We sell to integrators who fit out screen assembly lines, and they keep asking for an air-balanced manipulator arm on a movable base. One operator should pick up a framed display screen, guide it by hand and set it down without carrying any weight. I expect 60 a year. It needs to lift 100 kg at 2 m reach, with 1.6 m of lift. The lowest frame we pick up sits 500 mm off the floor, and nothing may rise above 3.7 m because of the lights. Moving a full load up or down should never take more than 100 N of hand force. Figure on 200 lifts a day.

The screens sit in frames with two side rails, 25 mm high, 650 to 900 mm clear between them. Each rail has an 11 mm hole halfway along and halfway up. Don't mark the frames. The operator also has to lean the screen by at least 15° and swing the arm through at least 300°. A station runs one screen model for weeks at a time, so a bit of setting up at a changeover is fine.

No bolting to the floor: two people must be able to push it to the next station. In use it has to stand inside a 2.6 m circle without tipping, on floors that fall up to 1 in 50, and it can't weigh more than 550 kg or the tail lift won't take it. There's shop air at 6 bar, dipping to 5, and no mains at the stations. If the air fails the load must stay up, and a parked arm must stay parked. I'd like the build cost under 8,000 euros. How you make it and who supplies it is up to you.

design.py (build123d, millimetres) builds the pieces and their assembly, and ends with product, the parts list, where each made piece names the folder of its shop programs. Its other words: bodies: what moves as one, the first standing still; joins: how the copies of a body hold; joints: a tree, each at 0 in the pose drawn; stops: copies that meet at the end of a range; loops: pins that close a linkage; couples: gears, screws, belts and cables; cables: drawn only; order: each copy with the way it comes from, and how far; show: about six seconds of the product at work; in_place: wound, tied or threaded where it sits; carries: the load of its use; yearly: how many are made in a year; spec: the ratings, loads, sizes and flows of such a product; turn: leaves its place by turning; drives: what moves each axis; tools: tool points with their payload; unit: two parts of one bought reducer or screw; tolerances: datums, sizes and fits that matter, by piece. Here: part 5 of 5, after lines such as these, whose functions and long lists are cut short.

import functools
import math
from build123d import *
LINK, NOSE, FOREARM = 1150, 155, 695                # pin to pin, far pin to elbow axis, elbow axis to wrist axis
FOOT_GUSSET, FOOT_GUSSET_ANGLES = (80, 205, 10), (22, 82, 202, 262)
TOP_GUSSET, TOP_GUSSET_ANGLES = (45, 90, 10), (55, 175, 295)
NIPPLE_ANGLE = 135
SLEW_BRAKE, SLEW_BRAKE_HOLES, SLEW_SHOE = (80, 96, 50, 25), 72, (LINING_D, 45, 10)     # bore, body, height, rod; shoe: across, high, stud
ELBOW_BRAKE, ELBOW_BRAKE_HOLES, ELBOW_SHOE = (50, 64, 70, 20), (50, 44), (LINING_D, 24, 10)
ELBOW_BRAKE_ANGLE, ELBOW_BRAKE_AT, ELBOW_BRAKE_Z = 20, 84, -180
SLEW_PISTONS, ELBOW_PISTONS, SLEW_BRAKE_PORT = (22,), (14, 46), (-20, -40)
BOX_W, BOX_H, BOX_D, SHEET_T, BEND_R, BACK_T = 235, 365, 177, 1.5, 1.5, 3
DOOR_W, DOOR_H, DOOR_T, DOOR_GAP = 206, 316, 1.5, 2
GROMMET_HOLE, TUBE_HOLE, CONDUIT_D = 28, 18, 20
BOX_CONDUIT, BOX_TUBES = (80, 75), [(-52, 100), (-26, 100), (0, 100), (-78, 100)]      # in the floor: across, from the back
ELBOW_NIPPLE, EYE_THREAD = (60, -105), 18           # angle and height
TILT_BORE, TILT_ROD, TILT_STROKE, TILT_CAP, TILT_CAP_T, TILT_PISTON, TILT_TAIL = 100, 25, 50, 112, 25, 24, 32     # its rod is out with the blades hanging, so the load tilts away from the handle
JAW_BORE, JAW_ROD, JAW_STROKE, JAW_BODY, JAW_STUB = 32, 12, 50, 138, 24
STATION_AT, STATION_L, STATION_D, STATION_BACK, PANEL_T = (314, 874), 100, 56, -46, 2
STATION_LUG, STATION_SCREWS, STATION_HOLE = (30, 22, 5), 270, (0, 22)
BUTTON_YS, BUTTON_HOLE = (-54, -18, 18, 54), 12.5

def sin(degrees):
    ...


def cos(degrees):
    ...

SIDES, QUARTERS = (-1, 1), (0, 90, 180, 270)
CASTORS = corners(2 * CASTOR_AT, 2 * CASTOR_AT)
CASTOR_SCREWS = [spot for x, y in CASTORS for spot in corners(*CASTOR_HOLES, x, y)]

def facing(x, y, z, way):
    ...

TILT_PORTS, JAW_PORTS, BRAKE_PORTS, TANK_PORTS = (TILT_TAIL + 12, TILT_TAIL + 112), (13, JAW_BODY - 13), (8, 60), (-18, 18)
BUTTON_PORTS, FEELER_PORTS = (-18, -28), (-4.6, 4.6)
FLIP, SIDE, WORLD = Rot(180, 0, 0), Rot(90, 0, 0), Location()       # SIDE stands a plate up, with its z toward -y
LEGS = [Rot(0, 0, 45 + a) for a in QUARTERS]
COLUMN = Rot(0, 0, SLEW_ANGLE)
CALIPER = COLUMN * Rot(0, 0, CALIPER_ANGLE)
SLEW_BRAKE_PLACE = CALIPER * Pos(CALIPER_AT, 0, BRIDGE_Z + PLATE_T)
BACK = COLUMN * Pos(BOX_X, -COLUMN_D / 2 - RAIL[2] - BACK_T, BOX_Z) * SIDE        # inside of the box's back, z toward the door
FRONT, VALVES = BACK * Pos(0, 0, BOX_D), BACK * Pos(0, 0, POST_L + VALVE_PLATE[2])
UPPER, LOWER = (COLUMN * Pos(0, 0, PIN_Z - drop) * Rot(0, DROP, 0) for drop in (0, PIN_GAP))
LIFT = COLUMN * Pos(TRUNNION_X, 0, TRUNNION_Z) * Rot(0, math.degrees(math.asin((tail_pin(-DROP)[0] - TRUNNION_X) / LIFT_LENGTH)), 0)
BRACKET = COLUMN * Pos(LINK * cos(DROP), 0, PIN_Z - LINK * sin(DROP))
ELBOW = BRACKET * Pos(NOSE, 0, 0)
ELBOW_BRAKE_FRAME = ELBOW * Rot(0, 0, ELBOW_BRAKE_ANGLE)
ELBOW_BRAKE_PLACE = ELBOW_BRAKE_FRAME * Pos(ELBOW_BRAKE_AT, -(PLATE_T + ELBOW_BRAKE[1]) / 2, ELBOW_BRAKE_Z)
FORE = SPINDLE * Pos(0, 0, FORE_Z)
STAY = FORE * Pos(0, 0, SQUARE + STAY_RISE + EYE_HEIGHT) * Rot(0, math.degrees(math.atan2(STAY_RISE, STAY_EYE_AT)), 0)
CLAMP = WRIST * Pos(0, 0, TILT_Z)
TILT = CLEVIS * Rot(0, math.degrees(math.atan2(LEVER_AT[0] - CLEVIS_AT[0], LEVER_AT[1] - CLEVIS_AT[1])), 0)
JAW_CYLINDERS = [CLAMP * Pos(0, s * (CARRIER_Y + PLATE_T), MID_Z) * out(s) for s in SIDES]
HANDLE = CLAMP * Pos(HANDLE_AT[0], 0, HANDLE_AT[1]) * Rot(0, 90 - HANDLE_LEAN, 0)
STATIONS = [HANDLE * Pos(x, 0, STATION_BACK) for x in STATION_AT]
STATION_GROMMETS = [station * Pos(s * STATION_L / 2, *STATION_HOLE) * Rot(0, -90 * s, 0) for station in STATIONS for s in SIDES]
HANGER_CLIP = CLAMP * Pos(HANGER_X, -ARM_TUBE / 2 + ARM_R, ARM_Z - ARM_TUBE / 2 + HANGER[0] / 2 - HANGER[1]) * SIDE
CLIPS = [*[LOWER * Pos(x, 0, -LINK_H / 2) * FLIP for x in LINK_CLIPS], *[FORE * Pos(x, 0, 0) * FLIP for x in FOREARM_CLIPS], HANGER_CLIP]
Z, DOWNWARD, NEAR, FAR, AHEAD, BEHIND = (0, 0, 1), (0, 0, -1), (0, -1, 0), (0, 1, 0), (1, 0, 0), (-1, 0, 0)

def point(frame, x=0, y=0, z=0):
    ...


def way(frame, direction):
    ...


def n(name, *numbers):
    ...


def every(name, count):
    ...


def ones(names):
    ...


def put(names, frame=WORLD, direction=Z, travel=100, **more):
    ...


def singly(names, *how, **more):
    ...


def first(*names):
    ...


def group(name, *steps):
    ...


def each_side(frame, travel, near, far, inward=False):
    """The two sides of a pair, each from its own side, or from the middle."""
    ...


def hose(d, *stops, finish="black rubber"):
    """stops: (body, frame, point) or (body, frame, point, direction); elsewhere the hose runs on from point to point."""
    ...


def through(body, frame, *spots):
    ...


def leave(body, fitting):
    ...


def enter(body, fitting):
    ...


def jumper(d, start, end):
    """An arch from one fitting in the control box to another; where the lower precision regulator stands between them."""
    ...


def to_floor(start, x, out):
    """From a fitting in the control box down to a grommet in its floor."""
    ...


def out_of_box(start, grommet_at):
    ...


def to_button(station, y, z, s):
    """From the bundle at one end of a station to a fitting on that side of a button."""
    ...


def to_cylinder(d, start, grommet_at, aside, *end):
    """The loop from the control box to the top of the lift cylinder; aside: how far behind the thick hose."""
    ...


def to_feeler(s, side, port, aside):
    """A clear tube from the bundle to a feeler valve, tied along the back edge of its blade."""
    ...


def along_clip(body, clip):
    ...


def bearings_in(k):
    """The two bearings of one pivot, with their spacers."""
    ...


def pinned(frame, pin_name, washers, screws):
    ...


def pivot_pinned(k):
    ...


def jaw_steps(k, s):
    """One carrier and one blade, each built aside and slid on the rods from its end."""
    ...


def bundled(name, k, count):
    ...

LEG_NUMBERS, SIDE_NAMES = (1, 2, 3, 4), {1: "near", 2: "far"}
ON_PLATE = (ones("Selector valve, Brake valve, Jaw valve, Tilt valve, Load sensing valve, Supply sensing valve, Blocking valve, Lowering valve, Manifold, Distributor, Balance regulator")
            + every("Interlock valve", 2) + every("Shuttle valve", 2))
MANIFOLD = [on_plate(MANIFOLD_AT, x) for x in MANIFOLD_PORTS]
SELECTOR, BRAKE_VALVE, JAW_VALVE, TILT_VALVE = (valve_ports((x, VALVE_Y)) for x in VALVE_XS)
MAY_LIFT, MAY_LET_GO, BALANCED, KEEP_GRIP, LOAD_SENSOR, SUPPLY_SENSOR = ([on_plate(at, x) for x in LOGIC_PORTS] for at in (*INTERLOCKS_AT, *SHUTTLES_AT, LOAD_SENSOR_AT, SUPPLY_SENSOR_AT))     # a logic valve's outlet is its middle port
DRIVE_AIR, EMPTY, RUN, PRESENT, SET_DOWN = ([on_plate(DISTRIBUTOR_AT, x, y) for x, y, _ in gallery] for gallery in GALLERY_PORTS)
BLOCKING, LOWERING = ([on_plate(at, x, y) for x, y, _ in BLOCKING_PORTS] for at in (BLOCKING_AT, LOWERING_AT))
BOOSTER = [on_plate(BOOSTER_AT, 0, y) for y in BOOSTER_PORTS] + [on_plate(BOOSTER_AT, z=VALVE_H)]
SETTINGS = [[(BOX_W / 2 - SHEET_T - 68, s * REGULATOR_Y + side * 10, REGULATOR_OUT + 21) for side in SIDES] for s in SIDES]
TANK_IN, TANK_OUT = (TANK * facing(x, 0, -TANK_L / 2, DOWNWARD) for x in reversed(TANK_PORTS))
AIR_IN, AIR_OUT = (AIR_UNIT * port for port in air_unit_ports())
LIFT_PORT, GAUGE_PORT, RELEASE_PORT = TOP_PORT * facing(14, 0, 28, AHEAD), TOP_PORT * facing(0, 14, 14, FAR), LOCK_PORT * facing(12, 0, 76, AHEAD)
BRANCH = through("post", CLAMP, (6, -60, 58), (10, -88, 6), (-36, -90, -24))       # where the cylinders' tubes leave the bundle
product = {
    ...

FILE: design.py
    # No electrics. Works air at 5 to 7 bar comes by a 10 mm hose to the tank's check valve, and through the service unit to the manifold; 250 l/min on average, 700 while the full load rises at full speed.
    # Each station has Grip, Set down and Tilt, which spring back, and a red Stop, which latches. A lower button feeds the exhaust port of its upper twin, and the valves in the box keep the state, so either station does and undoes everything.
    # Run: manifold > supply sensing valve > both Stop buttons in series > the other buttons, and the pilots of blocking valve, brake valve and rod lock.
    #   At a Stop, or below 4.6 bar, while the regulators still hold the rated load's 4.2, the cylinder is shut off, its rod is locked, both brakes close and the tilt loses its air; the jaws stay spread.
    # Present: air of the spread jaws > both feeler valves in series, which the frame's rail presses as the pads come up under it.
    # Empty: the load sensing valve, which reads the cylinder itself, behind the hose burst valve, and opens just above the empty arm's 2 bar.
    # Lift: two precision regulators (empty, loaded) > selector valve > pilot of the balance regulator > lowering valve > blocking valve > 10 mm hose > hose burst valve > rod side; the other side breathes through the silencer.
    #   The selector takes the loaded pressure only on Present. Set down, for as long as it is held, takes it back and shuts the lowering valve, whose bypass lets a hanging load sink at 0.1 m/s; guiding by hand has the full bore.
    #   The rod lock lifts on Run and (Present or Empty), so it grips when a load is lost, until the cylinder is down to the empty pressure.
    # Jaws: Grip or Present > dominant pilot of the jaw valve > two 4 mm tubes > the jaws spread. They let go on Set down and Empty, once the rail has left the feelers.
    # Brakes: brake valve > a 6 mm tube to the column brake and a 4 mm tube to the elbow brake, which lift them; at a Stop a second 4 mm tube adds air to the elbow's springs.
    # Tilt: brake valve > tilt valve, which each press of Tilt changes over > two 6 mm tubes > tilt cylinder.
    # The bundle holds two 6 mm and ten 4 mm tubes in a spiral wrap, and slides in its clips. The tubes inside it, the ties on the blades, and the tees to jaws, feelers and buttons are not drawn
    "cables": [
        hose(10, leave("column", TANK_IN), *through("column", COLUMN, (30, 172, 1410), (85, 60, 1295), (151, -100, 1132), (152, -220, 982), (84, -300, 844)),
             *through("base", WORLD, (42, -370, 712), (-93, -470, 624), (-212, -600, 498), (-341, -700, 317), (-417, -760, 229), (-540, -820, 160), (-760, -900, 40), ((-950, -940, 5), BEHIND))),
        hose(10, leave("column", TANK_OUT), *through("column", COLUMN, (-40, 155, 1410), (-85, 20, 1372)), enter("column", AIR_IN)),
        hose(10, *out_of_box(MANIFOLD[0], BOX_TUBES[2]), enter("column", AIR_OUT)),
        to_cylinder(10, BLOCKING[1], BOX_TUBES[0], 0, ("lift barrel", COLUMN, (-374, -35, 1645)), enter("lift barrel", LIFT_PORT)),
        to_cylinder(4, LOAD_SENSOR[0], (BOX_TUBES[3][0] - 2.5, BOX_TUBES[3][1]), 9, ("lift barrel", COLUMN, (-368, -72, 1690)), enter("lift barrel", GAUGE_PORT)),
        to_cylinder(4, MAY_LIFT[1], (BOX_TUBES[3][0] + 2.5, BOX_TUBES[3][1]), 14, ("lift barrel", COLUMN, (-428, -35, 1715)), enter("lift barrel", RELEASE_PORT)),
        hose(6, *out_of_box(DRIVE_AIR[2], BOX_TUBES[1]), *through("column", COLUMN, (-42, -205, 1440), (-85, -200, 1340), (-97, -150, 1200), (-85, -138, 1125), (-58, -128, 1055)),
             enter("caliper", SLEW_BRAKE_PLACE * Pos(*SLEW_BRAKE_PORT, SLEW_BRAKE[2]))),
        hose(CONDUIT_D, *through("column", BACK, *[((BOX_CONDUIT[0], y - BOX_H / 2, BOX_CONDUIT[1]), NEAR) for y in (6, -8)]),
             *through("column", COLUMN, (150, -188, 1375), (222, -180, 1275), (303, -165, 1241), (374, -135, 1301), (390, -100, 1473), (337, -75, 1588), (252, -40, 1720), (270, -10, 1838)),
             *along_clip("lower link", CLIPS[0]), *along_clip("lower link", CLIPS[1]), *through("elbow", ELBOW, (-318, -15, -188), (-187, -45, -323), (-47, -55, -371)),
             ("forearm", FORE, (70, -23, -40)), *[stop for clip in CLIPS[2:5] for stop in along_clip("forearm", clip)],
             *through("post", CLAMP, (-100, -40, 322), (-48, -78, 215), (-20, -86, 130), (10, -52, 54)), *along_clip("post", HANGER_CLIP), *through("post", CLAMP, (165, -32, 66), ((262, -32, 112), AHEAD)),
             *through("post", HANDLE, ((80, -30, -27), AHEAD), ((160, -28, -27), AHEAD)), *[("post", STATION_GROMMETS[0], (0, 0, z), Z) for z in (-10, 4)]),
        hose(CONDUIT_D, *[("post", STATION_GROMMETS[1], (0, 0, z), DOWNWARD) for z in (4, -10)], *[("post", STATION_GROMMETS[2], (0, 0, z), Z) for z in (-10, 4)]),
        *[hose(4, ("lower link", LOWER, (LINK - 150, -12, -75)), *through("elbow", BRACKET, *sag, (-2, -66 - off, -99), (54, -66 - off, -85), (114, -66 - off, -98), (153, -70 - off, -136), (121, -72 - off, -174), (88, -74 - off, -136),
                                                                       (122, -76 - off, -98), (160, -76 - off, -88), (207, -84 - off, -112 + off), (255, -80, ELBOW_BRAKE_Z + z + 6)), enter("elbow", ELBOW_BRAKE_PLACE * facing(-10, -ELBOW_BRAKE[1] / 2, z, NEAR)))
          for z, off, sag in zip(BRAKE_PORTS, (0, 5), ([(-100, -48, -180), (-48, -66, -134)], [(-82, -55, -201), (-45, -71, -145)]))],
        *[hose(6, *BRANCH, *through("post", CLAMP, *loop), enter("tilt barrel", TILT * facing(18, -TILT_CAP / 2 - 8, z, NEAR)))
          for z, loop in zip(TILT_PORTS, ([(-109, -96, -47), (-156, -104, 21), (-150, -104, 80), (-124, -98, 126)], [(-90, -104, -28), (-128, -100, 22)]))],
        *[hose(4, *BRANCH, *through("clamp frame", CLAMP, *([(-75, -60, -35), (-75, 60, -40)] if s > 0 else [])), (f"{side} carrier", cylinder, (-85, 15 * s, z - 45)), enter(f"{side} carrier", cylinder * facing(-18, 0, z, BEHIND)))
          for s, side, cylinder in zip(SIDES, SIDE_NAMES.values(), JAW_CYLINDERS) for z in JAW_PORTS],
        *[to_feeler(s, side, port, aside) for s, side in zip(SIDES, SIDE_NAMES.values()) for port, aside in zip(FEELER_PORTS, (0, 5))],
        jumper(10, MANIFOLD[1], BOOSTER[0]), jumper(10, BOOSTER[1], LOWERING[0]), jumper(10, LOWERING[1], BLOCKING[0]),
        *[jumper(6, *ends) for ends in zip(MANIFOLD[2:6], (BRAKE_VALVE["P"], JAW_VALVE["P"], SETTINGS[0][1], SETTINGS[1][0]))],
        jumper(6, SETTINGS[0][0], SELECTOR["B"]), jumper(6, SETTINGS[1][1], SELECTOR["P"]), jumper(6, SELECTOR["A"], BOOSTER[2]),
        jumper(6, BRAKE_VALVE["A"], DRIVE_AIR[1]), jumper(6, DRIVE_AIR[0], TILT_VALVE["P"]),
        jumper(4, MANIFOLD[6], LOAD_SENSOR[1]), jumper(4, MANIFOLD[7], SUPPLY_SENSOR[0]), jumper(4, LOAD_SENSOR[2], EMPTY[2]),
        *[jumper(4, port, end) for gallery, ends in ((EMPTY[:2], (MAY_LET_GO[0], BALANCED[2])), (RUN[1:], (BRAKE_VALVE["bottom"], BLOCKING[2], MAY_LIFT[0])),
                                                     (PRESENT[1:], (SELECTOR["top"], BALANCED[0], KEEP_GRIP[0])), (SET_DOWN[1:], (SELECTOR["bottom"], MAY_LET_GO[2], LOWERING[2]))) for port, end in zip(gallery, ends)],
        jumper(4, BALANCED[1], MAY_LIFT[2]), jumper(4, KEEP_GRIP[1], JAW_VALVE["bottom"]), jumper(4, MAY_LET_GO[1], JAW_VALVE["top"]),
        *[hose(6, *to_floor(TILT_VALVE[port], *BOX_CONDUIT)) for port in "AB"],
        *[hose(4, *to_floor(port, *BOX_CONDUIT)) for port in (SUPPLY_SENSOR[2], RUN[0], PRESENT[0], SET_DOWN[0], KEEP_GRIP[2], TILT_VALVE["bottom"], JAW_VALVE["A"], JAW_VALVE["B"], DRIVE_AIR[3], BRAKE_VALVE["B"])],
        *[to_button(station, y, z, -1) for station in STATIONS for y in BUTTON_YS for z in BUTTON_PORTS], *[to_button(STATIONS[0], y, BUTTON_PORTS[1], 1) for y in BUTTON_YS[:3]],
        hose(4, *[("post", STATIONS[0], (s * STATION_L / 2, 0, STATION_HOLE[1] - 5), AHEAD) for s in SIDES]),
    ],

    "order": [
        group("deck", first("Deck floor-1"), put(every("Outrigger guide", 4)), put(every("Cross member", 4)), put(every("Deck skirt", 4)), put("Deck top-1")),
        first("@deck"),
        *[put([f"Castor plate-{k}", f"Castor fork-{k}", f"Castor wheel-{k}"], WORLD, DOWNWARD, 20) for k in LEG_NUMBERS],
        *[{"put": [f"Castor screw-{k + 1}"], "path": [[0, 0, -17], [math.copysign(50, x - CASTORS[k // 4][0]), 0, 0], [0, math.copysign(170, y), 0]]} for k, (x, y) in enumerate(CASTOR_SCREWS)],
        *[step for k, leg in zip(LEG_NUMBERS, LEGS) for step in (
            group(f"outrigger {k}", first(f"Outrigger-{k}"), put(f"Tube cap-{k}", leg, AHEAD, 20), put(f"Weld nut-{k}", leg, DOWNWARD, 20), put([f"Foot stem-{k}", f"Foot pad-{k}"], leg, DOWNWARD, 70)),
            put(f"@outrigger {k}", leg, AHEAD, 380))],
        put(every("Outrigger stop screw", 4), travel=30), put(every("Outrigger locking pin", 4), travel=80),
        group("push handle", first("Push handle-1"), put(every("Push handle foot", 2), WORLD, DOWNWARD, 20),
              *[put(n("Push handle gusset", k, k + 4), Rot(0, 0, a), (1, 0, 1), 60) for k, a in zip(LEG_NUMBERS, QUARTERS)]),
        put("@push handle"), put(every("Push handle screw", 8), travel=25),
        group("pedestal", first("Pedestal foot-1"), put("Pedestal tube-1"), put("Hub flange-1"),
              *[put(f"Foot gusset-{k + 1}", Rot(0, 0, a), AHEAD, 170) for k, a in enumerate(FOOT_GUSSET_ANGLES)], *[put(f"Top gusset-{k + 1}", Rot(0, 0, a), AHEAD, 170) for k, a in enumerate(TOP_GUSSET_ANGLES)]),
        put("@pedestal"), put(every("Pedestal washer", 6), travel=20), put(every("Pedestal bolt", 6), travel=60),

        group("column weldment", first("Column tube-1"), put("Slewing spindle-1", COLUMN, DOWNWARD, 40), put("Head plate-1"), put("Caliper plate-1", CALIPER, AHEAD), put("Slew stop lug-1", CALIPER, DOWNWARD, 260),
              put("Caliper guide-1", CALIPER, DOWNWARD, 40), put("Cylinder cradle-1", COLUMN, BEHIND), put("Cradle gusset-1", COLUMN, BEHIND, 300), put(every("Tank saddle", 2), COLUMN, FAR), put(every("Box rail", 2), COLUMN, NEAR)),
        group("hub weldment", first("Slewing hub-1"), put("Hub flange-2", WORLD, DOWNWARD, 40)),
        group("slewing column", first("@hub weldment"), put("Grease nipple-1", Rot(0, 0, NIPPLE_ANGLE), AHEAD, 70), put(["Slew bearing cup-1", "Slew bearing cone-1"], travel=50), put("Slew seal-1", travel=30),
              put("Slew brake disc-1", travel=30), put(every("Disc screw", 6), travel=30), put("Slew stop peg-1", travel=40), put("Slew buffer-1", travel=40),
              put("Peg nut-1", WORLD, DOWNWARD, 30), put("@column weldment", travel=280),
              put(["Slew bearing cup-2", "Slew bearing cone-2"], WORLD, DOWNWARD, 50), put("Slew lock nut-1", WORLD, DOWNWARD, 30)),
        put("@slewing column"), *singly(every("Hub washer", 6), travel=20), *singly(every("Hub bolt", 6), travel=50), *singly(every("Hub nut", 6), WORLD, DOWNWARD, 25),
        group("caliper bridge", first("Caliper bridge-1"), put(ones("Slew brake cylinder, Slew brake piston"), travel=30), put(every("Slew brake screw", 4), travel=60),
              put("Slew brake shoe-1", WORLD, DOWNWARD, 30), put("Slew brake lining-2", WORLD, DOWNWARD, 20)),
        put("@caliper bridge", travel=50), group("caliper jaw", first("Caliper jaw-1"), put("Slew brake lining-1", travel=20), put(every("Caliper sleeve", 2), travel=20)),
        put("@caliper jaw", WORLD, DOWNWARD, 65), put(every("Caliper bolt", 2), WORLD, DOWNWARD, 90),
        group("head", first("Head plate-2"), put(every("Head cheek", 2))), put("@head"), put(every("Head bolt", 4), travel=50), *singly(every("Head nut", 4), WORLD, DOWNWARD, 25),

        group("lower link", first("Lower link-1"), put(n("Pivot sleeve", 2, 4), COLUMN, NEAR), *bearings_in(2), *bearings_in(4), put(n("Conduit clip", 1, 2), LOWER, DOWNWARD, 20), put(n("Clip screw", 1, 2), LOWER, DOWNWARD, 40)),
        put("@lower link", LOWER, AHEAD, 200), *pivot_pinned(2),
        group("upper link", first("Upper link-1"), put(n("Pivot sleeve", 1, 3), COLUMN, NEAR), *each_side(COLUMN, 30, *every("Link doubler", 2)), *bearings_in(1), *bearings_in(3),
              put("Stop sleeve-1", COLUMN, NEAR, 30), put("Sleeve bolt-1", COLUMN, NEAR, 50), {"put": ["Sleeve nut-1"], "path": [[18 * v for v in way(UPPER, FAR)], [140 * v for v in way(UPPER, BEHIND)]]}),
        put("@upper link", travel=320), *pivot_pinned(1), put(every("Head spacer", 2), travel=60), *each_side(COLUMN, 35, n("Head spacer screw", 1, 3), n("Head spacer screw", 2, 4)),
        group("lift cylinder", first(*ones("Lift cylinder barrel, Lift cylinder rod")), put("Lift rod nut-1", LIFT, Z, 70), put("Lift rod eye-1", LIFT, Z, 60), put(ones("Hose burst valve, Silencer, Quick exhaust valve"), LIFT, BEHIND, 30),
              *each_side(COLUMN, 40, *every("Trunnion block", 2))),
        put("@lift cylinder", COLUMN, BEHIND, 200), put(every("Trunnion block screw", 4), travel=50), *pinned(COLUMN, "Tail pin-1", every("Tail washer", 2), every("Tail screw", 2)),

        group("forearm weldment", first("Forearm tube-1"), put("Forearm root-1", FORE, BEHIND, 30), put("Eye bolt nut-1", FORE, AHEAD, 80), put("Tube cap-5", FORE, AHEAD, 20), put("Forearm flange-1", FORE, DOWNWARD, 30)),
        group("forearm", first("@forearm weldment"), put("Elbow spindle-1", travel=110), put("Elbow brake disc-1", travel=200), put(every("Elbow disc screw", 4), travel=30),
              put("Elbow lock nut-2", WORLD, DOWNWARD, 30), put("Eye bolt-2", travel=40), put(n("Conduit clip", 3, 4, 5), WORLD, DOWNWARD, 20), put(n("Clip screw", 3, 4, 5), WORLD, DOWNWARD, 40)),
        group("elbow weldment", first("Elbow housing-1"), *each_side(COLUMN, 30, *every("Elbow cheek", 2)), put("Elbow brake bracket-1", ELBOW_BRAKE_FRAME, AHEAD, 30)),
        group("elbow brake", first(*ones("Elbow brake cylinder, Elbow brake piston")), put("Elbow brake shoe-1", WORLD, DOWNWARD, 25), put("Elbow brake lining-1", WORLD, DOWNWARD, 20)),
        group("elbow", first("@elbow weldment"), put("Grease nipple-2", ELBOW * Rot(0, 0, ELBOW_NIPPLE[0]), AHEAD, 40), put(["Elbow bearing cup-1", "Elbow bearing cone-1"], WORLD, DOWNWARD, 50), put("Elbow seal-1", WORLD, DOWNWARD, 30),
              put("@elbow brake", ELBOW_BRAKE_FRAME, AHEAD, 70), put(every("Elbow brake screw", 4), ELBOW_BRAKE_FRAME, FAR, 30),
              put("Stud buffer-1", ELBOW_BRAKE_FRAME, NEAR, 30), put("Tapped buffer-1", ELBOW_BRAKE_FRAME, FAR, 30)),
        put("@elbow", COLUMN, AHEAD, 120), *pivot_pinned(3), *pivot_pinned(4),
        put("@forearm", WORLD, DOWNWARD, 190), put(["Elbow bearing cup-2", "Elbow bearing cone-2"], travel=60), put("Elbow lock nut-1", travel=40), put("Elbow cap-1", travel=30), put("Eye bolt-1", travel=45),
        {"put": ["Turnbuckle-1"], "path": [[2.5 * v for v in way(STAY, AHEAD)], [40 * v for v in way(STAY, NEAR)]]}, {"put": ["Stay rope-1"], "in_place": "threaded"}, put(every("Rope clip", 5), STAY, NEAR, 30),

        group("wrist", first("Wrist housing-1"), put("Wrist stop lug-1", travel=70), put(["Wrist bearing cup-1", "Wrist bearing cone-1"], travel=40), put("Wrist seal-1", travel=20), put(every("Cup bolt", 6), travel=60),
              group("wrist shaft", first("Wrist shaft-1"), put("Wrist stop screw-1", WORLD, DOWNWARD, 20)), put("@wrist shaft", travel=90),
              put(["Wrist bearing cup-2", "Wrist bearing cone-2"], WORLD, DOWNWARD, 50), put("Shaft lock nut-1", WORLD, DOWNWARD, 30)),
        put("@wrist", WORLD, DOWNWARD, 40), put(every("Wrist bolt", 6), travel=70), *singly(every("Wrist nut", 6), WORLD, DOWNWARD, 15),
        group("post weldment", first("Post-1"), put("Post cup-1", travel=30), put("Tilt sleeve-1", CLAMP, NEAR, 80), put("Post pad-1", CLAMP, AHEAD, 50)),
        group("post", first("@post weldment"), *each_side(CLAMP, 30, *every("Tilt bush", 2))),
        put("@post", WORLD, DOWNWARD, 40), put(every("Cup nut", 6), WORLD, DOWNWARD, 15),
        group("clevis", first("Grip plate-1"), put(every("Clevis ear", 2), CLAMP, BEHIND, 30)),
        put("@clevis", CLAMP, BEHIND, 60), put("Grip plate-2", CLAMP, AHEAD, 60), put(every("Grip bolt", 4), CLAMP, AHEAD, 90), put(every("Grip nut", 4), CLAMP, BEHIND, 15),
        group("clamp weldment", first(*every("Rod sleeve", 2)), *each_side(CLAMP, 40, *every("Frame plate", 2))),
        group("clamp", first("@clamp weldment"), *each_side(CLAMP, 20, *every("Screw bush", 2), inward=True), put(every("Screw collar", 2), CLAMP, AHEAD, 60), put("Width screw-1", CLAMP, NEAR, 330),
              put(n("Collar set screw", 1, 2), CLAMP, AHEAD, 40), put(every("Guide rod", 2), CLAMP, NEAR, 800), put(every("Rod set screw", 2), CLAMP, AHEAD, 20), *jaw_steps(1, -1), *jaw_steps(2, 1)),
        put("@clamp", WORLD, DOWNWARD, 80), *pinned(CLAMP, "Tilt pin-1", n("Tilt pin washer", 1, 2), n("Tilt pin screw", 1, 2)),
        group("tilt cylinder", first(*ones("Tilt cylinder barrel, Tilt cylinder rod")), put("Tilt rod nut-1", TILT, Z, 60), put("Tilt rod eye-1", TILT, Z, 50)),
        put("@tilt cylinder", CLAMP, BEHIND, 160), *pinned(CLAMP, "Clevis pin-1", n("Tilt pin washer", 5, 6), n("Tilt pin screw", 5, 6)),
        put(every("Eye spacer", 2), CLAMP, BEHIND, 60), *pinned(CLAMP, "Tilt pin-2", n("Tilt pin washer", 3, 4), n("Tilt pin screw", 3, 4)),
        group("handle weldment", first("Handle cross bar-1"), put("Handle bow-1", HANDLE, BEHIND, 400), put("Handle bow-2", HANDLE, AHEAD, 40), put("Handle strut-1", HANDLE, DOWNWARD, 40),
              put("Handle arm-1", CLAMP, BEHIND, 40), put("Arm plate-1", CLAMP, BEHIND, 30), put("Conduit hanger-1", CLAMP, DOWNWARD, 40),
              put(every("Station tray", 2), HANDLE, DOWNWARD, 60), put(every("Station lug", 4), HANDLE, Z, 30)),
        put("@handle weldment", CLAMP, AHEAD, 120), *singly(every("Arm screw", 4), CLAMP, AHEAD, 30), put("Conduit clip-6", CLAMP, NEAR, 30), put("Clip screw-6", CLAMP, NEAR, 40),
        put(n("Conduit grommet", 2, 4), HANDLE, BEHIND, 20), put(["Conduit grommet-3", "Blind grommet-1"], HANDLE, AHEAD, 20),
        *[step for k in (1, 2) for step in (
            group(f"panel {k}", first(f"Station panel-{k}"), put(bundled("Push button", k, 3) + n("Stop button", k), HANDLE, DOWNWARD, 25), put(bundled("Button nut", k, 4), HANDLE, Z, 20)), put(f"@panel {k}", HANDLE, Z, 60))],
        put(every("Station screw", 4), HANDLE, Z, 20),

        put("Air tank-1", COLUMN, FAR, 60), put(every("Tank screw", 4), travel=30),
        group("box weldment", first("Box body-1"), put(every("Door stop", 2) + every("Hinge knuckle", 2), BACK, DOWNWARD, 200), put("Box back-1", BACK, DOWNWARD, 30)),
        group("box", first("@box weldment"), *singly(["Conduit grommet-1"] + every("Tube grommet", 4), WORLD, DOWNWARD, 20), put("Air unit bracket-1", WORLD, DOWNWARD, 20), put(every("Air bracket screw", 2), travel=60),
              put(every("Air bracket nut", 2), WORLD, DOWNWARD, 15), put(every("Standoff", 4), BACK, Z, 200), put(every("Standoff nut", 4), BACK, DOWNWARD, 15)),
        put("@box", BACK, Z, 60), put(every("Box screw", 4), BACK, Z, 200),
        group("valve plate", first("Valve plate-1"), put(ON_PLATE, BACK, Z, 60),
              put(every("Pilot valve screw", 8) + every("Logic valve screw", 20) + every("Balance regulator screw", 2), BACK, Z, 60)),
        put("@valve plate", BACK, Z, 200), put(every("Valve plate screw", 4), BACK, Z, 200),
        {"put": every("Precision regulator", 2), "path": [[44 * v for v in way(BACK, BEHIND)], [140 * v for v in way(BACK, Z)]]}, put(every("Regulator nut", 2), BACK, AHEAD, 30),
        put(["Air service unit-1"] + every("Filter bowl", 2), BACK, Z, 200), put(every("Air unit screw", 2), BACK, Z, 20),
        {"put": every("Air unit nut", 2), "path": [[12 * v for v in way(BACK, DOWNWARD)], [0, 0, -160]]},
        group("door weldment", first("Box door-1"), put("Hinge tube-1", BACK, DOWNWARD, 20)),
        group("door", first("@door weldment"), put(ones("Lock housing, Lock plug"), BACK, Z, 30), put("Lock nut-1", BACK, DOWNWARD, 30), put("Lock cam-1", BACK, DOWNWARD, 30), put("Lock cam screw-1", BACK, DOWNWARD, 20)),
        {"put": ["@door"], "turn": {"at": point(FRONT, DOOR_W / 2, 0, -DOOR_T), "axis": list(Z), "angle": 15}, "path": [[20 * v for v in way(BACK, (-cos(15), 0, sin(15)))], [80 * v for v in way(BACK, Z)]]},
        put("Hinge pin-1", travel=390), put("Hinge pin washer-1", WORLD, DOWNWARD, 20),
    ],

    "show": [
        {"move": {"near jaw": -JAW_STROKE, "far jaw": -JAW_STROKE, "lift": -2}, "seconds": 0.6},
        {"move": {"near jaw": 0, "far jaw": 0}, "seconds": 0.6},
        {"move": {"lift": 55}, "seconds": 1.4},
        {"move": {"slew": 50, "elbow": -70, "wrist": 60, "tilt": 21}, "seconds": 1.8},
        {"move": {"slew": 0, "elbow": 0, "wrist": 0, "tilt": 0, "lift": 0}, "seconds": 1.8},
    ],
}
